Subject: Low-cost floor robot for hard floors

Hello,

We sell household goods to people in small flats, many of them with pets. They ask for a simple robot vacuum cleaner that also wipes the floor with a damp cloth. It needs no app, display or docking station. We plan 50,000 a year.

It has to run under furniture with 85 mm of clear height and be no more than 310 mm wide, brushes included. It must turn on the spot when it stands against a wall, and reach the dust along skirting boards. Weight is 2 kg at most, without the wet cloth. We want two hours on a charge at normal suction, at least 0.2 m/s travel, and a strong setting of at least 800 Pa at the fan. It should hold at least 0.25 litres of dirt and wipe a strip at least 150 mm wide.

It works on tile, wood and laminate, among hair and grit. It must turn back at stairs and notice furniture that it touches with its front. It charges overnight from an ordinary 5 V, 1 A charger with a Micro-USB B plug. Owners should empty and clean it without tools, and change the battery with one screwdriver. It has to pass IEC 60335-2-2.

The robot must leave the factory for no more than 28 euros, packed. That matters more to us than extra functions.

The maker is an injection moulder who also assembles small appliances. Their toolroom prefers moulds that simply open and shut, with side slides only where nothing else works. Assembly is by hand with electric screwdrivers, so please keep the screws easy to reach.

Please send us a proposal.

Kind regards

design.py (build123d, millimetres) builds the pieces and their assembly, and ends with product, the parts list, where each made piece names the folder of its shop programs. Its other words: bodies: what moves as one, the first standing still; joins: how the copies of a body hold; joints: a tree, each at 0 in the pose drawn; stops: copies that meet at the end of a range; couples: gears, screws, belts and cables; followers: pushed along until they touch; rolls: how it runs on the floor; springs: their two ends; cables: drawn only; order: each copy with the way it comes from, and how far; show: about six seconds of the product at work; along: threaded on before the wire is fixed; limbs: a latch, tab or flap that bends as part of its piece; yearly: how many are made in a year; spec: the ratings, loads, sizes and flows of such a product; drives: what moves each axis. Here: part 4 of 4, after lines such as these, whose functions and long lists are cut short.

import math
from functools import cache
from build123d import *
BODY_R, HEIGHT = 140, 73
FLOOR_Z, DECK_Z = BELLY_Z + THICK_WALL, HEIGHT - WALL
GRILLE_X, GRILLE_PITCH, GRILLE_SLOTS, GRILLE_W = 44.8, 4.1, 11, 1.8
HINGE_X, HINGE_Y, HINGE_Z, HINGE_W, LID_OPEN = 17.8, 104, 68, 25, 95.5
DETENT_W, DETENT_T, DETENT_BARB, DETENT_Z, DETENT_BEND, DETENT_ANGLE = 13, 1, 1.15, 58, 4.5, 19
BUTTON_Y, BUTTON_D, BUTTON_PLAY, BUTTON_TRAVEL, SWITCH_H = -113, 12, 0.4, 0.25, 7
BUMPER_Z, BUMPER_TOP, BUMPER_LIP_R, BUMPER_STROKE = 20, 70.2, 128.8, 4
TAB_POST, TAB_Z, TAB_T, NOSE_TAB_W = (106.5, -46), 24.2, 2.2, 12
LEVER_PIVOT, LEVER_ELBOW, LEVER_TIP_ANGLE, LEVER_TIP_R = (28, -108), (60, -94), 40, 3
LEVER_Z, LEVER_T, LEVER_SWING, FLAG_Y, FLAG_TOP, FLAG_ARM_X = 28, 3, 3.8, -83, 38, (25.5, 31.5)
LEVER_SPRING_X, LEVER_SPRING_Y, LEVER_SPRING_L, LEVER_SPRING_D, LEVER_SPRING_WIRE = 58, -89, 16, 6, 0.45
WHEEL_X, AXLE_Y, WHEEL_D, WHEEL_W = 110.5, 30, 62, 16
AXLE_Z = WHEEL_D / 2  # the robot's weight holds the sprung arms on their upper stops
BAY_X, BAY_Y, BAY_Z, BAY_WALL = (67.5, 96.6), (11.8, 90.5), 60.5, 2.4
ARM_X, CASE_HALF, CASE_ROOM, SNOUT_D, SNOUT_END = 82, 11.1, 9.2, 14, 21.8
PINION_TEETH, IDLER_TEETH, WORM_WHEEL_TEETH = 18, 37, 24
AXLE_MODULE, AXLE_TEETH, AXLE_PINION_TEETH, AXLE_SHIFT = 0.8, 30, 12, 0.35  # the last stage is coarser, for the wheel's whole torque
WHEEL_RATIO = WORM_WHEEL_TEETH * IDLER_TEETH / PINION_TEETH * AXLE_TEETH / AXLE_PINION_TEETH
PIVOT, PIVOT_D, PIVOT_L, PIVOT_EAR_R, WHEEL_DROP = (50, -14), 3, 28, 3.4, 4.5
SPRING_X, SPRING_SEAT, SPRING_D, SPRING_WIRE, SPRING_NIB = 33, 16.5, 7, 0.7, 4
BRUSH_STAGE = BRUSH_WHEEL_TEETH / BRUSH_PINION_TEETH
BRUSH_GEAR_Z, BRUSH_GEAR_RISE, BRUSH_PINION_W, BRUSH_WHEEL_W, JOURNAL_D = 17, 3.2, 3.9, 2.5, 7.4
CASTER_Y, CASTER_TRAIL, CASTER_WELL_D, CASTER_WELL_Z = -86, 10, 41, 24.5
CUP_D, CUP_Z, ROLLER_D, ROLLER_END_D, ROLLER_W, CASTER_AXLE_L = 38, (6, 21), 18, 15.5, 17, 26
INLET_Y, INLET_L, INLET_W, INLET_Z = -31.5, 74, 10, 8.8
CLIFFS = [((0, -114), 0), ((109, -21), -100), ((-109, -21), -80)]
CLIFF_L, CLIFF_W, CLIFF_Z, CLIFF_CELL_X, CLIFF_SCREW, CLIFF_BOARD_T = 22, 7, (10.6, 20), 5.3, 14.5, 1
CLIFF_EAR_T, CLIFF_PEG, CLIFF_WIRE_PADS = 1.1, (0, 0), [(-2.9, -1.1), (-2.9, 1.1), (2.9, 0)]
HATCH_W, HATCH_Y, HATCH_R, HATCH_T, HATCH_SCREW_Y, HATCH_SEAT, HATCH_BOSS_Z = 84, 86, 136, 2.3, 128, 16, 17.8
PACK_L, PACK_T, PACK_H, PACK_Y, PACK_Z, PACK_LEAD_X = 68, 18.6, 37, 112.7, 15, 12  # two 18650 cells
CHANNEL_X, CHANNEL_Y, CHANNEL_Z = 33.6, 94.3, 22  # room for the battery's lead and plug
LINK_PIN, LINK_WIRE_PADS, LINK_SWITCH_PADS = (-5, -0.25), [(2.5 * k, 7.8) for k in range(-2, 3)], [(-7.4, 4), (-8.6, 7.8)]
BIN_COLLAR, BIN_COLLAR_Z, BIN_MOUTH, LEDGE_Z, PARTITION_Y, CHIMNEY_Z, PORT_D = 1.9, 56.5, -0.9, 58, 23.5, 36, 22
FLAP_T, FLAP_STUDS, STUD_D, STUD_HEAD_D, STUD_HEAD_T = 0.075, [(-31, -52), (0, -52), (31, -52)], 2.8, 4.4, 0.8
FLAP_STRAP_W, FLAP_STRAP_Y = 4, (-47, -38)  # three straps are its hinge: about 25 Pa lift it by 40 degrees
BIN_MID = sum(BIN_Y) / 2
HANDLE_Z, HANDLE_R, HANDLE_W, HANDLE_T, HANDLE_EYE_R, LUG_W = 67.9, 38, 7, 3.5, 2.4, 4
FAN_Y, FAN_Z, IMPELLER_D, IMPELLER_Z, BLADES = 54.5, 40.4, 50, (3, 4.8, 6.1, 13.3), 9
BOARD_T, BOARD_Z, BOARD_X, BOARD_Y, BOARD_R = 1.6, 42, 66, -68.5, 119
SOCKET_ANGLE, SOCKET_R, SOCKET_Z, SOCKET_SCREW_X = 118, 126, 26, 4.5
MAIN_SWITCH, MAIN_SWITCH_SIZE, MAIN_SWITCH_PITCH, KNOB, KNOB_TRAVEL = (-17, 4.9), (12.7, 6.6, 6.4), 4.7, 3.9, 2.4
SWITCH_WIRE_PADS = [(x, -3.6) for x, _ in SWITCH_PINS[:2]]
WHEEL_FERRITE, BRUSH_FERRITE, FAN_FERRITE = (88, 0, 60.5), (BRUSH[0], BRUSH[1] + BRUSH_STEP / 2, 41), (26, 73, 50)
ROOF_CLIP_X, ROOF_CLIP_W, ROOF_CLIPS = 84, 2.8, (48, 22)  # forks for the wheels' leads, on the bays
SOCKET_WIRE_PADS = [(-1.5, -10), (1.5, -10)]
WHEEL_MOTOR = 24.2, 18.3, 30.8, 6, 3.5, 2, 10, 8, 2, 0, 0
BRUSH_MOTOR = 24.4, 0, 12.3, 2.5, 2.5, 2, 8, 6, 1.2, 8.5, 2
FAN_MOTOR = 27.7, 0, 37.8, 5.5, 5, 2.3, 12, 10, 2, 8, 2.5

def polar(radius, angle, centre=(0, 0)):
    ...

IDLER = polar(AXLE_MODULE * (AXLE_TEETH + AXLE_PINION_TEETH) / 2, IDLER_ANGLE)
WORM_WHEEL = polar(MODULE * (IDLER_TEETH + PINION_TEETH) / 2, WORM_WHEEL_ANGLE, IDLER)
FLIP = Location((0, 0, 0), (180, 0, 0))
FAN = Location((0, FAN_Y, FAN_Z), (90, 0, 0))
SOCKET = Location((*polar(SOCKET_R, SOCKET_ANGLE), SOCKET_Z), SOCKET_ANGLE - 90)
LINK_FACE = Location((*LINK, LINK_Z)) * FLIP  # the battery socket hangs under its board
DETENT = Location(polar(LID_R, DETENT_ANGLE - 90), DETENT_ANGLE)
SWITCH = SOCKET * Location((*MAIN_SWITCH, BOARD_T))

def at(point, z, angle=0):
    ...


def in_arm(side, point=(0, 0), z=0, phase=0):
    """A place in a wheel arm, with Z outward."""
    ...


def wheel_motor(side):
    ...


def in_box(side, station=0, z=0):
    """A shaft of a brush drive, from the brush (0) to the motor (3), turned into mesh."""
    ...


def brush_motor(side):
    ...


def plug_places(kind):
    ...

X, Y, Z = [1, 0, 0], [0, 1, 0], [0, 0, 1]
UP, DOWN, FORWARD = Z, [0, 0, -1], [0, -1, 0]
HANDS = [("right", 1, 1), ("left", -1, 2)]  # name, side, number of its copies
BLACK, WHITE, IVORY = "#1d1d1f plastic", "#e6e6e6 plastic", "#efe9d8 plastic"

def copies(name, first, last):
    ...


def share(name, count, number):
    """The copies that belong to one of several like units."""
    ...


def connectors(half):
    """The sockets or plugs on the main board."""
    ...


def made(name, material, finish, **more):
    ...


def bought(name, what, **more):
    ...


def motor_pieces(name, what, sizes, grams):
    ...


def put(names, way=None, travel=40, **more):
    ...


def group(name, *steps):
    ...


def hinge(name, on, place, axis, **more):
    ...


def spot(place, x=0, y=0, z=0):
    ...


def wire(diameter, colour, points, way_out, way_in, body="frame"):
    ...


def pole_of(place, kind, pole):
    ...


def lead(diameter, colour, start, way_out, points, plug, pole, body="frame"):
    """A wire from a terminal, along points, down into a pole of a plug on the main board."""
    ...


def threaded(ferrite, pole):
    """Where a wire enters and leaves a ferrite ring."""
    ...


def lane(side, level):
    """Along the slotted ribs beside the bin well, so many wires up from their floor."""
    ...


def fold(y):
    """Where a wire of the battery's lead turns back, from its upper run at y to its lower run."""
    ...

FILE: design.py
def wiring():
    wires = []
    for pole, colour in enumerate(("red", "black")):
        shift = 1.5 * pole
        for hand, side, _ in HANDS:
            flipped = lambda points: [(side * x, y, z) for x, y, z in points]
            tab = spot(wheel_motor(side), (0.33 - 0.66 * pole) * WHEEL_MOTOR[0] + WHEEL_MOTOR[0] / 20, 0, -WHEEL_MOTOR[2] - 2.8)
            rise = [(84.3, 88.4, 36), (84, 87.6, 49)] if pole else [(81.8, 87.2, 50)]
            roof = [(ROOF_CLIP_X + 1.3 * pole - 0.65, y, 64) for y in (69, *ROOF_CLIPS)]
            wires.append(lead(1.2, colour, tab, UP, flipped([*rise, (81.5 + shift, 84, 60), (81.5 + shift, 77, 63.9), *roof, (86 + shift, 11.5, 64),
                *threaded(WHEEL_FERRITE, pole), (72 + shift, -58, 58), (60, -70.5 - shift, 58)]), f"{hand} wheel", pole, f"{hand} arm"))
            tab = spot(brush_motor(side), side * (0.33 - 0.66 * pole) * BRUSH_MOTOR[0], 0, -BRUSH_MOTOR[2] - BRUSH_MOTOR[4])
            wires.append(lead(1, colour, tab, UP, flipped([(87 - 11 * pole, -35, 52), (83.5 - 4 * pole, -48, 44), *threaded(BRUSH_FERRITE, 1 - pole),
                (79 - shift, -77, 46), (68, -79.5 - shift, 57)]), f"{hand} brush", pole))
        tab = spot(FAN, (0.33 - 0.66 * pole) * FAN_MOTOR[0], FAN_MOTOR[0] / 20, -FAN_MOTOR[2] - 4)
        arch = [(-6, 96.5, 53), (8, 95.5, 56.5), (21.5, 89, 54)] if pole else [(13, 97, 49), (25, 90, 52)]
        wires.append(lead(1.6, colour, tab, UP, [*arch, *threaded(FAN_FERRITE, 1 - pole), (34, 60 - 2 * pole, 50), (56, 54 - 2 * pole, 48), *lane(1, 5 + pole),
            (67.5, -60, 56 + 1.8 * pole), *[(x, -73 - 1.8 * pole, 64) for x in (55, 44, 32, 22 - 2 * pole)]], "fan", 1 - pole))
        pad = spot(SOCKET, *SOCKET_WIRE_PADS[pole], BOARD_T)
        wires.append(lead(1.2, colour, pad, UP, [(-55 - shift, 95, 36), (-60, 70, 37 + shift), *lane(-1, pole), (-66, -61, 50 + shift), (-57, -75, 61 + shift),
            (-36, -74 - shift, 61)], "charge", pole))
        # The pack's plus goes out to the main switch and back
        start, end = spot(LINK_FACE, *LINK_SWITCH_PADS[pole], -BOARD_T), spot(SOCKET, *SWITCH_WIRE_PADS[pole], BOARD_T)
        y = start[1] + 1.5 * pole
        wires.append(wire(1.8, "red", [start, (start[0], start[1], 50), (5, y, 61), (-30, y, 59), (end[0] + 9, end[1] - 1, 45), end], UP, DOWN))
    for pole, colour in enumerate(("red", "red", "black", "black", "white")):
        shift = 1.7 * pole
        # The battery's own lead is long enough to draw it out of its bay and then unplug it
        end, x, y = pole_of(plug_places("Battery")[1], "Battery", pole), PACK_LEAD_X + 4 - shift, CHANNEL_Y + 1.3 + shift
        wires.append(wire(1.6, colour, [(x, PACK_Y - 7.4, PACK_Z + 3.7), (x - 9, y + 0.8, 19.5), *fold(y), (end[0] - 13, y + 3.5, 13.6), (end[0] - 5.5, y + 1.2, 14.8), end],
            FORWARD, UP))
        pad = spot(LINK_FACE, *LINK_WIRE_PADS[pole], -BOARD_T)
        wires.append(lead(1.6, colour, pad, UP, [(pad[0] + 7, 88.5, 45 - shift), (48, 87, 45 - shift), (59, 74, 44.5 - shift), *lane(1, 4 - pole),
            (65.5, -61, 53 - shift), (57, -71 - shift, 61.5), (pole_of(plug_places("Battery")[0], "Battery", pole)[0] + 8, -71.5 - shift, 61.5)], "battery", pole))
    for pole, colour in enumerate(("red", "black", "white")):
        for (point, angle), name in zip(CLIFFS, ("front", "right", "left")):
            pad = spot(at(point, CLIFF_Z[1] + CLIFF_BOARD_T, angle) * FLIP, *CLIFF_WIRE_PADS[pole])
            side = math.copysign(1, point[0])
            way = [(side * x, y, z) for x, y, z in ((107, -24 - pole, 34), (99 + pole, -52, 48), (84 + pole, -78, 57),
                (68, -89 - pole, 58.5))] if point[0] else [(pad[0] + 2.5, pad[1], 30), (10 + pole, -118.8, 38), (*polar(BOARD_R + 0.9, pole - 84), 44),
                (14 + 2 * pole, -117.6, 53), (14 + 2 * pole, -114, 57)]
            wires.append(lead(0.9, colour, pad, UP, way, f"{name} cliff", pole))
    return wires


def wheel_unit_steps(hand, side, n):
    out, inward, title = [side, 0, 0], [-side, 0, 0], hand.title()
    return [
        group(f"{hand} motor", put([f"Wheel motor-{n}", f"Wheel motor shaft-{n}"]), put(f"Worm-{n}", FORWARD, 15)),
        group(f"{hand} axle", put(f"Wheel shaft-{n}"), put(f"Axle gear-{n}", inward, 25)),
        group(f"{hand} outer half", put(f"{title} outer case-1"), put(f"Bush-{n}", out, 15)),
        group(f"{hand} road wheel", put(f"Wheel hub-{n}"), put(f"Tyre-{n}", out, 25)),
        # Worm, teeth and pins get silicone grease with PTFE before the case is closed
        group(f"{hand} wheel unit", put(f"{title} inner case-1"), put(share("Gear pin", 2, n), out, 25), put(f"@{hand} motor", out, 30),
        put(f"Worm wheel-{n}", out, 20), put(f"Idler gear-{n}", out, 20),
              put(f"@{hand} axle", out, 25), put(f"@{hand} outer half", out, 35), put(share("Case screw", 4, n), inward, 20), put(f"@{hand} road wheel", out, 20),
              put(f"Wheel screw-{n}", out, 20),
              put(f"{title} wheel cover-1", DOWN, 20), put(f"Pivot pin-{n}", inward, 35), put(f"Wheel spring-{n}", UP, 15)),
        put(f"@{hand} wheel unit", DOWN, 70), put([f"Cover screw-{n}", f"Cover screw-{n + 2}"], DOWN),
    ]


def brush_drive_steps(hand, n):
    return [
        group(f"{hand} brush motor", put(f"Brush gearbox cover-{n}"), put(share("Brush gear pin", 3, n), DOWN, 20),
        put([f"Brush motor-{n}", f"Brush motor shaft-{n}"], UP, 15),
              put(share("Brush motor screw", 2, n), DOWN, 20), put(f"Brush pinion-{n}", DOWN, 20)),
        group(f"{hand} brush drive", put(f"@{hand} brush motor"), put(f"Brush step gear-{2 * n}", DOWN, 20), put(f"Brush step gear-{2 * n - 1}", DOWN, 20),
            put(f"Brush output gear-{n}", DOWN, 20), put(f"Brush gearbox-{n}", DOWN, 30)),
        put(f"@{hand} brush drive", UP, 70), put(share("Gearbox screw", 3, n), UP),
    ]


PIECES = (
    made("Chassis", "ABS", BLACK) | made("Top shell", "ABS", WHITE) | made("Lid", "PC", WHITE) | made("Button", "ABS", "clear")
    | made("Bumper", "ABS", "#cfcfcf plastic") | made("Bumper rim", "ABS", "#2c2c2e plastic")
    | made("Right bumper lever", "acetal (POM)", BLACK) | made("Left bumper lever", "acetal (POM)", BLACK) | made("Lever spring", "spring steel", "steel")
    | made("Right wheel cover", "ABS", BLACK) | made("Left wheel cover", "ABS", BLACK)
    | made("Right inner case", "acetal (POM)", BLACK) | made("Right outer case", "ABS", BLACK) | made("Left inner case", "acetal (POM)", BLACK)
    | made("Left outer case", "ABS", BLACK)
    | made("Worm", "brass C360", "brass") | made("Worm wheel", "acetal (POM)", IVORY) | made("Idler gear", "PA6", IVORY) | made("Axle gear", "acetal (POM)", IVORY)
    | made("Wheel shaft", "cold-heading steel C10C", "zinc steel") | made("Wheel hub", "ABS", BLACK) | made("Tyre", "TPE", "#262626 rubber")
    | made("Wheel spring", "spring steel", "steel")
    | made("Brush gearbox", "acetal (POM)", BLACK) | made("Brush gearbox cover", "ABS", "clear") | made("Brush pinion", "PA6", IVORY)
    | made("Brush step gear", "acetal (POM)", IVORY)
    | made("Brush output gear", "PA6", "#30354a plastic") | made("Brush core", "PP", "#1c2f86 plastic") | made("Brush hub", "TPE", "#2747bd plastic")
    | made("Caster cup", "acetal (POM)", BLACK) | made("Caster stem", "cold-heading steel C10C", "zinc steel") | made("Caster roller", "acetal (POM)", "#2c2c2e plastic")
    | made("Cliff housing", "ABS", BLACK) | made("Cliff lens", "PC", "#140d14 plastic") | made("Cliff board", "FR4", "green")
    | made("Scraper holder", "ABS", BLACK) | made("Scraper blade", "TPE", "#262626 rubber") | made("Mop plate", "ABS", BLACK) | made("Battery hatch", "ABS", BLACK)
    | made("Battery pad", "foam", "dark grey foam")
    | made("Bin", "ABS", "#8d8f92 plastic", set=True) | made("Inlet flap", "PET", "#8d8f92 plastic", flexible=True) | made("Filter frame", "ABS", WHITE)
    | made("Bin lid", "ABS", "clear") | made("Bin seal", "foam", "dark grey foam") | made("Filter seal", "foam", "dark grey foam")
    | made("Bin handle", "ABS", "#2747bd plastic")
    | made("Volute", "ABS", BLACK) | made("Volute cover", "ABS", BLACK) | made("Impeller insert", "brass C360", "brass") | made("Impeller", "PA6-GF30", IVORY)
    | made("Motor damper", "rubber", "black rubber")
    | made("Motor filter", "foam", "dark grey foam") | made("Fan seal", "foam", "dark grey foam") | made("Main board", "FR4", "green")
    | made("Socket board", "FR4", "green") | made("Battery board", "FR4", "green")
    | motor_pieces("Wheel motor", "small brushed DC motor 280, 6 V, 9500 rpm, knurled shaft", WHEEL_MOTOR, 41.5)
    | motor_pieces("Brush motor", "small brushed DC motor 300, 6 V, 5000 rpm", BRUSH_MOTOR, 21.6)
    | motor_pieces("Fan motor", "small brushed DC motor 380, 6 V, 15000 rpm", FAN_MOTOR, 70.2)
    | bought("Battery", "lithium-ion battery pack 2 x 18650, 7.4 V 3000 mAh, with protection board and thermistor", material="lithium-ion cells in PVC sleeve",
    finish="#2f6fd0 plastic", grams=104)
    | bought("Bush", "sintered bronze bush 6 x 8 x 4", material="sintered bronze SINT-A50, oil-soaked", finish="bronze", grams=0.6)
    | bought("Bristle tuft", "tuft of nylon bristles 0.2 x 48", material="PA6 bristles", finish="#c9c9c6 plastic", grams=0.35, flexible=True)
    | bought("Hook strip", "self-adhesive hook tape 16 wide", material="nylon fabric", finish="#141414 fabric", grams=1.5)
    | bought("Filter pack", "pleated fine filter medium 90 x 42 x 7", material="nonwoven", finish="white fabric", grams=3)
    | bought("Start switch", "tact switch TS-6607, 6 x 6, 7 high, 1.6 N, 50 mA", material="pa6", finish="black plastic", grams=0.25)
    | bought("Switch plunger", "tact switch TS-6607, 6 x 6, 7 high, 1.6 N, 50 mA", material="pom", finish="grey plastic", grams=0.06)
    | bought("Bumper sensor", "slotted optical switch ITR9608, 5 mm gap, through-hole", material="pc", finish="black plastic", grams=0.7)
    | bought("Two pole socket", "board socket JST B2B-PH-K, 2 A", material="pa66", finish=WHITE, grams=0.15)
    | bought("Two pole plug", "crimp plug JST PHR-2, 2 A", material="pa66", finish=WHITE, grams=0.12)
    | bought("Three pole socket", "board socket JST B3B-PH-K, 2 A", material="pa66", finish=WHITE, grams=0.2)
    | bought("Three pole plug", "crimp plug JST PHR-3, 2 A", material="pa66", finish=WHITE, grams=0.16)
    | bought("Four pole socket", "board socket JST B4B-PH-K, 2 A", material="pa66", finish=WHITE, grams=0.25)
    | bought("Four pole plug", "crimp plug JST PHR-4, 2 A", material="pa66", finish=WHITE, grams=0.2)
    | bought("Brush socket", "board socket JST B2B-ZR, 1 A", material="pa66", finish=WHITE, grams=0.08)
    | bought("Brush plug", "crimp plug JST ZHR-2, 1 A", material="pa66", finish=WHITE, grams=0.05)
    | bought("Fan socket", "board socket JST B2B-XH-A, 3 A", material="pa66", finish=WHITE, grams=0.25)
    | bought("Fan plug", "crimp plug JST XHP-2, 3 A", material="pa66", finish=WHITE, grams=0.2)
    | bought("Battery socket", "board socket JST B5B-XH-A, 3 A a pole, 6 A on paired poles", material="pa66", finish=WHITE, grams=0.55)
    | bought("Battery plug", "crimp plug JST XHP-5, 3 A a pole, 6 A on paired poles", material="pa66", finish=WHITE, grams=0.45)
    | bought("Main switch", "slide switch SS-12D06, right-angle, 6 A", material="pa66", finish="black plastic", grams=1.1)
    | bought("Switch knob", "slide switch SS-12D06, right-angle, 6 A", material="pom", finish="black plastic", grams=0.15)
    | bought("Cliff lamp", "infrared LED IR204, 3 mm, 940 nm, 1.4 V at 100 mA", material="epoxy", finish="clear", grams=0.1)
    | bought("Cliff detector", "phototransistor PT204-6B, 3 mm, with daylight filter", material="epoxy", finish="black plastic", grams=0.1)
    | bought("Tab washer", "large washer ISO 7093 M3, 3.2 x 9 x 0.8", material="steel", finish="zinc steel", grams=0.35)
    | bought("Ferrite ring", "ferrite sleeve 12 x 6 x 10", material="ferrite", finish="#3a3a3c plastic", grams=4.1)
    | bought("Lid pin", "ISO2338 3x35") | bought("Gear pin", "ISO2338 2x20") | bought("Brush gear pin", "ISO2338 2x14")
    | bought("Handle pin", "grooved pin ISO 8745 2 x 10, grooved over half its length", material="steel", finish="zinc steel", grams=0.25)
    | bought("Caster axle", "ISO2338 2x26") | bought("Pivot pin", "ISO2338 3x28") | bought("Caster clip", "DIN6799 3.2") | bought("Post washer", "ISO7089 M3")
    | bought("Shell screw", "TAPPING 2.9x9.5", finish="blackened steel") | bought("Cover screw", "TAPPING 2.9x9.5") | bought("Hatch screw", "TAPPING 2.9x9.5")
    | bought("Bumper screw", "TAPPING 2.2x6.5", finish="blackened steel") | bought("Scraper screw", "TAPPING 2.2x6.5", finish="blackened steel")
    | bought("Post screw", "TAPPING 2.2x6.5") | bought("Cliff screw", "TAPPING 2.2x6.5") | bought("Volute screw", "TAPPING 2.2x6.5")
    | bought("Fan screw", "TAPPING 2.2x6.5")
    | bought("Board screw", "TAPPING 2.2x6.5") | bought("Socket screw", "TAPPING 2.2x6.5") | bought("Battery board screw", "TAPPING 2.2x6.5")
    | bought("Case screw", "TAPPING 2.2x9.5") | bought("Gearbox screw", "TAPPING 2.2x9.5")
    | bought("Wheel screw", "ISO7045 M2.5x8") | bought("Fan motor screw", "ISO7045 M2.5x4") | bought("Brush motor screw", "ISO7045 M2x4")
)

BODIES = {
    "frame": ["Chassis-1"],
    "lid": ["Lid-1"],
    "button": ["Button-1", "Switch plunger-1"],
    "main switch": ["Switch knob-1"],
    "bumper": ["Bumper-1", "Bumper rim-1", *copies("Bumper screw", 1, 4)],
    "caster swivel": ["Caster cup-1", "Caster stem-1", "Caster clip-1", "Caster axle-1"],
    "caster roller": ["Caster roller-1"],
    "fan": ["Fan motor shaft-1", "Impeller insert-1", "Impeller-1"],
    "bin": ["Bin-1", "Inlet flap-1", "Filter frame-1", "Filter seal-1", "Filter pack-1", "Bin lid-1", "Bin seal-1", *copies("Handle pin", 1, 2)],
    "handle": ["Bin handle-1"],
}
JOINTS = [
    # Shut, the detent holds the lid; open, it leans past centre on its stop
    hinge("lid", "frame", (0, HINGE_Y, HINGE_Z), [-1, 0, 0], range=[0, LID_OPEN], holds_by="hand", after={"detent": DETENT_BEND}),
    {"name": "button", "type": "slide", "on": "frame", "moves": "button", "at": [0, BUTTON_Y, HEIGHT], "axis": DOWN, "range": [0, BUTTON_TRAVEL]},
    {"name": "main switch", "type": "slide", "on": "frame", "moves": "main switch", "at": spot(SWITCH, z=MAIN_SWITCH_SIZE[2] / 2), "axis": [*polar(1, SOCKET_ANGLE - 90), 0],
        "range": [0, KNOB_TRAVEL], "holds_by": ["Main switch-1", "Switch knob-1"]},
    {"name": "bumper", "type": "slide", "on": "frame", "moves": "bumper", "at": [0, TAB_POST[1], TAB_Z], "axis": Y,
        "range": [0, BUMPER_STROKE]},  # it also floats across by BUMPER_SWAY and turns, so that a slanting knock trips its own side's lever
    hinge("caster swivel", "frame", (0, CASTER_Y, CASTER_WELL_Z), Z),
    hinge("caster roller", "caster swivel", (0, CASTER_Y + CASTER_TRAIL, ROLLER_D / 2), X),
    hinge("fan", "frame", (0, FAN_Y, FAN_Z), Y),
    {"name": "bin", "type": "slide", "on": "frame", "moves": "bin", "at": [0, BIN_MID, FAN_Z], "axis": UP, "range": [0, 66], "comes_out": True, "holds_by": "hand",
        "after": {"lid": LID_OPEN}},
    hinge("handle", "bin", (0, BIN_MID, HANDLE_Z), [-1, 0, 0], range=[0, 180], holds_by="hand", after={"lid": LID_OPEN}),
]
JOINS = [
    *[[pin, "Bin lid-1", "press"] for pin in copies("Handle pin", 1, 2)],
    ["Button-1", "Switch plunger-1", "press"], ["Caster stem-1", "Caster cup-1", "press"], ["Caster axle-1", "Caster cup-1", "snap"],
    ["Caster clip-1", "Caster stem-1", "snap"],
    ["Mop plate-1", "Chassis-1", "snap"], *[[strip, "Mop plate-1", "glue"] for strip in copies("Hook strip", 1, 2)], ["Battery pad-1", "Chassis-1", "glue"],
    ["Bin-1", "Inlet flap-1", "stake"], ["Filter pack-1", "Filter frame-1", "glue"], ["Filter seal-1", "Filter frame-1", "glue"],
    ["Bin seal-1", "Bin lid-1", "glue"], ["Bin lid-1", "Bin-1", "snap"],
    ["Impeller-1", "Impeller insert-1", "overmould"], ["Impeller insert-1", "Fan motor shaft-1", "press"], ["Motor damper-1", "Fan motor-1", "press"],
    ["Fan seal-1", "Volute cover-1", "glue"],
    *[[lens, f"Cliff housing-{n}", "glue"] for n in (1, 2, 3) for lens in share("Cliff lens", 2, n)],
    *[[part, "Main board-1", "solder"] for part in ("Start switch-1", *copies("Bumper sensor", 1, 2), *connectors("socket"))],
    *[[f"{part}-{n}", f"Cliff board-{n}", "solder"] for n in (1, 2, 3) for part in ("Cliff lamp", "Cliff detector")], ["Main switch-1", "Socket board-1", "solder"],
    *[[f"Ferrite ring-{n}", cradle, "glue"] for n, cradle in enumerate(("Chassis-1", "Chassis-1", *copies("Brush gearbox cover", 1, 2), "Chassis-1"), 1)],  # hot-melt
    ["Battery socket-2", "Battery board-1", "solder"], ["Battery plug-2", "Battery socket-2", "press"],
    *[[screw, "Fan motor-1", "glue"] for screw in copies("Fan motor screw", 1, 2)],  # thread-locker made for plastics; an anaerobic one cracks the ABS under the heads
    *[[plug, socket, "press"] for plug, socket in zip(connectors("plug"), connectors("socket"))],  # each plug has a friction lock
]
STOPS = [
    {"joint": "lid", "at": 0, "between": ["Lid-1", "Top shell-1"]}, {"joint": "lid", "at": LID_OPEN, "between": ["Lid-1", "Top shell-1"]},
    {"joint": "bumper", "at": 0, "between": ["Bumper rim-1", "Chassis-1"]}, {"joint": "bumper", "at": BUMPER_STROKE, "between": ["Bumper rim-1", "Chassis-1"]},
    {"joint": "bin", "at": 0, "between": ["Bin-1", "Chassis-1"]},
]
COUPLES, FOLLOWERS, SPRINGS = [], [], []
DRIVES = [{"joint": "fan", "by": ["Fan motor-1", "Fan motor shaft-1"], "rated": 0.005, "peak": 0.01, "speed": 15000 * 6}]

for hand, side, n in HANDS:
    title, spring_z = hand.title(), LEVER_Z + LEVER_T / 2
    BODIES |= {
        f"{hand} arm": [f"{title} inner case-1", f"{title} outer case-1", f"Wheel motor-{n}", f"Bush-{n}", *share("Case screw", 4, n), *share("Gear pin", 2, n)],
        f"{hand} wheel": [f"Axle gear-{n}", f"Wheel shaft-{n}", f"Wheel hub-{n}", f"Tyre-{n}", f"Wheel screw-{n}"],
        f"{hand} idler": [f"Idler gear-{n}"], f"{hand} worm wheel": [f"Worm wheel-{n}"], f"{hand} worm": [f"Worm-{n}", f"Wheel motor shaft-{n}"],
        f"{hand} brush": [f"Brush output gear-{n}", f"Brush core-{n}", f"Brush hub-{n}", *share("Bristle tuft", 3, n)],
        f"{hand} brush gear 1": [f"Brush step gear-{2 * n - 1}"], f"{hand} brush gear 2": [f"Brush step gear-{2 * n}"],
        f"{hand} brush rotor": [f"Brush pinion-{n}", f"Brush motor shaft-{n}"],
        f"{hand} lever": [f"{title} bumper lever-1"],
    }
    brush_train = [(f"{hand} brush", f"Brush output gear-{n}"), (f"{hand} brush gear 1", f"Brush step gear-{2 * n - 1}"),
        (f"{hand} brush gear 2", f"Brush step gear-{2 * n}"), (f"{hand} brush rotor", f"Brush pinion-{n}")]
    JOINTS += [
        hinge(f"{hand} arm", "frame", spot(in_arm(side, PIVOT)), X, range=[0, WHEEL_DROP], lifted=True),
        hinge(f"{hand} wheel", f"{hand} arm", spot(in_arm(side)), X),
        hinge(f"{hand} idler", f"{hand} arm", spot(in_arm(side, IDLER)), X),
        hinge(f"{hand} worm wheel", f"{hand} arm", spot(in_arm(side, WORM_WHEEL)), X),
        hinge(f"{hand} worm", f"{hand} arm", spot(wheel_motor(side)), Y),
        *[hinge(name, "frame", spot(in_box(side, station, BRUSH_GEAR_Z)), [0, 0, -side]) for station, (name, _) in enumerate(brush_train)],
        hinge(f"{hand} lever", "frame", (side * LEVER_PIVOT[0], LEVER_PIVOT[1], LEVER_Z), [0, 0, side], range=[0, LEVER_SWING]),
    ]
    COUPLES += [
        {"follows": f"{hand} idler", "drive": f"{hand} wheel", "ratio": -AXLE_TEETH / AXLE_PINION_TEETH, "between": [f"Idler gear-{n}", f"Axle gear-{n}"]},
        {"follows": f"{hand} worm wheel", "drive": f"{hand} idler", "ratio": -IDLER_TEETH / PINION_TEETH, "between": [f"Worm wheel-{n}", f"Idler gear-{n}"]},
        {"follows": f"{hand} worm", "drive": f"{hand} worm wheel", "ratio": -WORM_WHEEL_TEETH, "between": [f"Worm-{n}", f"Worm wheel-{n}"]},
        *[{"follows": fast, "drive": slow, "ratio": -BRUSH_STAGE, "between": [pinion_copy, wheel_copy]} for (slow, wheel_copy),
            (fast, pinion_copy) in zip(brush_train, brush_train[1:])],
    ]
    FOLLOWERS.append({"joint": f"{hand} lever", "between": [f"{title} bumper lever-1", "Bumper-1"], "toward": -1})
    SPRINGS += [
        {"copy": f"Wheel spring-{n}", "from": [f"{hand} arm", [side * ARM_X, AXLE_Y + SPRING_X, AXLE_Z + SPRING_SEAT]],
            "to": ["frame", [side * ARM_X, AXLE_Y + SPRING_X, BAY_Z]]},
        {"copy": f"Lever spring-{n}", "from": [f"{hand} lever", [side * LEVER_SPRING_X, LEVER_SPRING_Y, spring_z]],
            "to": ["frame", [side * LEVER_SPRING_X, LEVER_SPRING_Y + LEVER_SPRING_L, spring_z]]},
    ]
    STOPS += [{"joint": f"{hand} arm", "at": 0, "between": [f"{title} outer case-1", "Chassis-1"]},
        {"joint": f"{hand} arm", "at": WHEEL_DROP, "between": [f"{title} outer case-1", f"{title} wheel cover-1"]}]
    # The worm has retaining compound as well, and the tyre is stretched over a crown
    JOINS += [
        [f"Worm-{n}", f"Wheel motor shaft-{n}", "press"], [f"Axle gear-{n}", f"Wheel shaft-{n}", "press"], [f"Bush-{n}", f"{title} outer case-1", "press"],
        [f"Tyre-{n}", f"Wheel hub-{n}", "press"],
        [f"Pivot pin-{n}", f"{title} wheel cover-1", "press"], *[[pin, f"{title} inner case-1", "press"] for pin in share("Gear pin", 2, n)],
        [f"Brush pinion-{n}", f"Brush motor shaft-{n}", "press"], *[[pin, f"Brush gearbox cover-{n}", "press"] for pin in share("Brush gear pin", 3, n)],
        [f"Brush core-{n}", f"Brush output gear-{n}", "snap"], *[[f"Brush hub-{n}", insert, "overmould"] for insert in (f"Brush core-{n}", *share("Bristle tuft", 3, n))],
        [f"Wheel screw-{n}", f"Wheel shaft-{n}", "glue"], *[[screw, f"Brush motor-{n}", "glue"] for screw in share("Brush motor screw", 2, n)],  # the same thread-locker
    ]
    DRIVES += [
        {"joint": f"{hand} wheel", "by": [f"Wheel motor-{n}", f"Wheel motor shaft-{n}"], "rated": 0.09, "peak": 0.2, "speed": round(9500 * 6 / WHEEL_RATIO)},
        {"joint": f"{hand} brush", "by": [f"Brush motor-{n}", f"Brush motor shaft-{n}"], "rated": 0.015, "peak": 0.08, "speed": round(5000 * 6 / BRUSH_STAGE**3)},
    ]

ORDER = [
    put("Chassis-1"),

    *[step for n in (1, 2, 3) for step in (group(f"cliff optics {n}", put(f"Cliff board-{n}"), put([f"Cliff lamp-{n}", f"Cliff detector-{n}"], DOWN, 10)),
        group(f"cliff sensor {n}", put(f"Cliff housing-{n}"), put(share("Cliff lens", 2, n), UP, 15), put(f"@cliff optics {n}", UP, 15)),
        put(f"@cliff sensor {n}", UP, 60))],
    put(copies("Cliff screw", 1, 3), UP),
    group("caster", put("Caster cup-1"), put("Caster stem-1", UP, 15)), put("@caster", DOWN, 40), put("Caster clip-1", [-1, 0, 0], 10),
    group("battery link", put("Battery board-1"), put("Battery socket-2", DOWN, 10)), put("@battery link", UP, 50), put(copies("Battery board screw", 1, 2), UP),
    *[step for hand, _, n in HANDS for step in brush_drive_steps(hand, n)],
    *[step for unit in HANDS for step in wheel_unit_steps(*unit)],
    group("rotor", put("Impeller insert-1"), put("Impeller-1", Y, 15)),  # the impeller is moulded round its insert
    group("fan unit", put("Volute-1"), put(["Fan motor-1", "Fan motor shaft-1"], Y, 20), put(copies("Fan motor screw", 1, 2), FORWARD, 25),
    put("@rotor", FORWARD, 20), put("Volute cover-1", FORWARD, 15),
          put(copies("Volute screw", 1, 4), FORWARD, 20), put("Motor filter-1", FORWARD, 10), put("Fan seal-1", FORWARD, 10), put("Motor damper-1", Y, 25)),
    put("@fan unit", UP, 65), put(copies("Fan screw", 1, 2), UP, 60),
    group("inlet board", put("Socket board-1"), put(["Main switch-1", "Switch knob-1"], UP, 10)), put("@inlet board", UP, 50), put(copies("Socket screw", 1, 2), UP),
    put("Bumper rim-1", UP, 60),
    *[step for hand, _, n in HANDS for step in (group(f"{hand} sprung lever", put(f"{hand.title()} bumper lever-1"), put(f"Lever spring-{n}", Y, 10)),
        put(f"@{hand} sprung lever", UP, 50))],
    put([*copies("Tab washer", 1, 2), *copies("Post washer", 1, 2)], UP), put(copies("Post screw", 1, 4), UP),
    group("board", put("Main board-1"), put(copies("Bumper sensor", 1, 2), DOWN, 10), put(["Start switch-1", "Switch plunger-1"], UP, 10),
        put(connectors("socket"), UP, 10)),
    put("@board", UP), put(copies("Board screw", 1, 4), UP), put(connectors("plug"), UP, 15), put("Button-1", UP, 15),
    put(copies("Ferrite ring", 1, 5), UP, 25),  # they come threaded on the motors' leads, which are then pressed into their clips
    put("Bumper-1", UP, 60), put(copies("Bumper screw", 1, 4), DOWN),
    group("filter", put("Filter frame-1"), put("Filter pack-1", UP, 15), put("Filter seal-1", DOWN, 15)),
    group("bin top", put("Bin lid-1"), put("Bin seal-1", DOWN, 15), put("Bin handle-1", UP, 10), put("Handle pin-1", X, 15), put("Handle pin-2", [-1, 0, 0], 15)),
    group("dust bin", put("Inlet flap-1"), put("Bin-1", DOWN, 35), put("@filter", UP, 20), put("@bin top", UP, 20)),
    put("@dust bin", UP, 70),
    group("top", put("Top shell-1"), put("Lid-1", UP, 20), put("Lid pin-1", X, 35), put("Lid pin-2", [-1, 0, 0], 35)),
    put("@top", UP, 55), put(copies("Shell screw", 1, 7), DOWN, 60),
    put("Battery pad-1", DOWN, 55), put("Battery plug-2", DOWN, 25), put("Battery-1", DOWN, 55),
    put("Battery hatch-1", turn={"at": [0, HATCH_Y, FLOOR_Z], "axis": X, "angle": -15}, path=[[0, 2.6, 0], [0, 0, -20]]), put("Hatch screw-1", DOWN),
    group("scraper", put("Scraper holder-1"), put("Scraper blade-1", UP, 15)), put("@scraper", DOWN, 20), put(copies("Scraper screw", 1, 5), DOWN),
    group("roller", put("Caster roller-1"), put("Caster axle-1", X, 30)), put("@roller", DOWN, 25),
    group("mop", put("Mop plate-1"), put(copies("Hook strip", 1, 2), DOWN, 10)), put("@mop", DOWN, 20),
    *[step for hand, _, n in HANDS for step in (group(f"{hand} side brush", put([f"Brush core-{n}", *share("Bristle tuft", 3, n)]),
        put(f"Brush hub-{n}", in_place="poured")), put(f"@{hand} side brush", DOWN, 20))],
]

# Supply rails
#   VBAT  7.4 V from the protected pack, by its plug under the hatch, the main switch (6 A), the "battery" plug and a 6 A fuse; both plugs pair two 3 A poles
#         for plus and two for minus, with the thermistor on the fifth. 1.3 A mean, 2.2 A at high suction; with every motor at its peak 5.4 A in the pulses, 4.4 A mean
#   VBUS  5 V, 0.9 A, from the Micro-USB B socket; "charge" plug, to the BQ25886 step-up charger, which charges with the main switch on
#   +3V3  3.3 V, 80 mA and 130 mA more in the cliff lamps' pulses, from the MCP1703A, for the STM32F030 and the button's lamp; AWAKE is its branch to sensors,
#         buzzer and bridges, switched off at standby; FLASH is its branch to the cliff lamps alone
# Loads and inputs
#   wheel motors: one bridge each of the DRV8833, pulsed to 6 V and limited to 1 A, with a shunt that shows a stall; "right wheel", "left wheel" plugs (2 A)
#   brush motors (6 V, 0.32 A at stall): an AO3400 switch each, with diode and shunt; "right brush", "left brush" plugs (1 A)
#   fan motor (1.1 A at 4 V for 400 Pa, 1.7 A at 6 V for 900 Pa, 2.6 A peak, started on a ramp): two such switches side by side, a 3 A fuse and a shunt that an INA180
#         reads; "fan" plug (3 A)
#   cliff sensors: FLASH, ground and an analogue input each, which is pulled up on the main board; "front cliff", "right cliff", "left cliff" plugs. The floor is
#         the difference between lamps on and off, so daylight, glare and a broken lead all read as a drop; three drops at once mean that the robot is lifted
#   bumper sensors and start switch: on the main board. The button stops all motors through the controller, and the main switch cuts them off from the pack;
#         the worms hold the wheels, so there are no brakes or encoders
product = {
    "name": "Robot vacuum cleaner",
    "yearly": 50000,
    "pieces": PIECES,
    "bodies": BODIES,
    "joins": JOINS,
    "joints": JOINTS,
    "stops": STOPS,
    "couples": COUPLES,
    "followers": FOLLOWERS,
    "springs": SPRINGS,
    "drives": DRIVES,
    "limbs": [
        {"name": "detent", "of": "Lid-1", "box": [spot(DETENT, -DETENT_W, 1, DETENT_Z - 4), spot(DETENT, DETENT_W, 1, DECK_Z - 0.3)],
            "at": spot(DETENT, 0, 0.8, DECK_Z - 0.3), "axis": [*polar(1, DETENT_ANGLE), 0], "range": [0, DETENT_BEND]},
        {"name": "flap", "of": "Inlet flap-1", "box": [[-INLET_L, sum(FLAP_STRAP_Y) / 2, -1], [INLET_L, INLET_Y + INLET_W, 1]],
            "at": [0, sum(FLAP_STRAP_Y) / 2, CHIMNEY_Z + FLAP_T], "axis": X, "range": [0, 40]},
    ],
    "rolls": {"along": FORWARD, "wheels": [["right wheel", "Tyre-1"], ["left wheel", "Tyre-2"], ["caster roller", "Caster roller-1"]]},
    "cables": wiring(),
    "order": ORDER,
    "show": [
        {"move": {"button": BUTTON_TRAVEL}, "seconds": 0.2},
        {"move": {"button": 0, "roll": 400, "right brush": 1080, "left brush": 1080, "fan": 7200, "flap": 40}, "seconds": 2.2, "steady": True},
        {"move": {"bumper": BUMPER_STROKE, "right brush": 1200, "left brush": 1200, "fan": 8000}, "seconds": 0.3, "steady": True},
        {"move": {"bumper": 0, "roll": 300, "caster swivel": 180, "right brush": 1680, "left brush": 1680, "fan": 11160}, "seconds": 1, "steady": True},
        {"move": {"flap": 0, "detent": DETENT_BEND}, "seconds": 0.2},
        {"move": {"lid": LID_OPEN}, "seconds": 0.9},
        {"move": {"handle": 90}, "seconds": 0.4},
        {"move": {"bin": 66}, "seconds": 0.9},
    ],
    # The watts are the mean at the low fan setting; at the high one they are 16, and 32 for a moment with every motor at its peak
    "spec": {"size": [2 * BODY_R, 2 * BODY_R, HEIGHT], "grams": 1800, "volts": 7.4, "watts": 9.3, "run_hours": 2.4,
             "flows": [{"of": "air", "bar": 0.01, "in": [0, INLET_Y, INLET_Z + 1], "out": [GRILLE_X + 4 * GRILLE_PITCH, 114, 18], "open": {"flap": 40}}]},
}
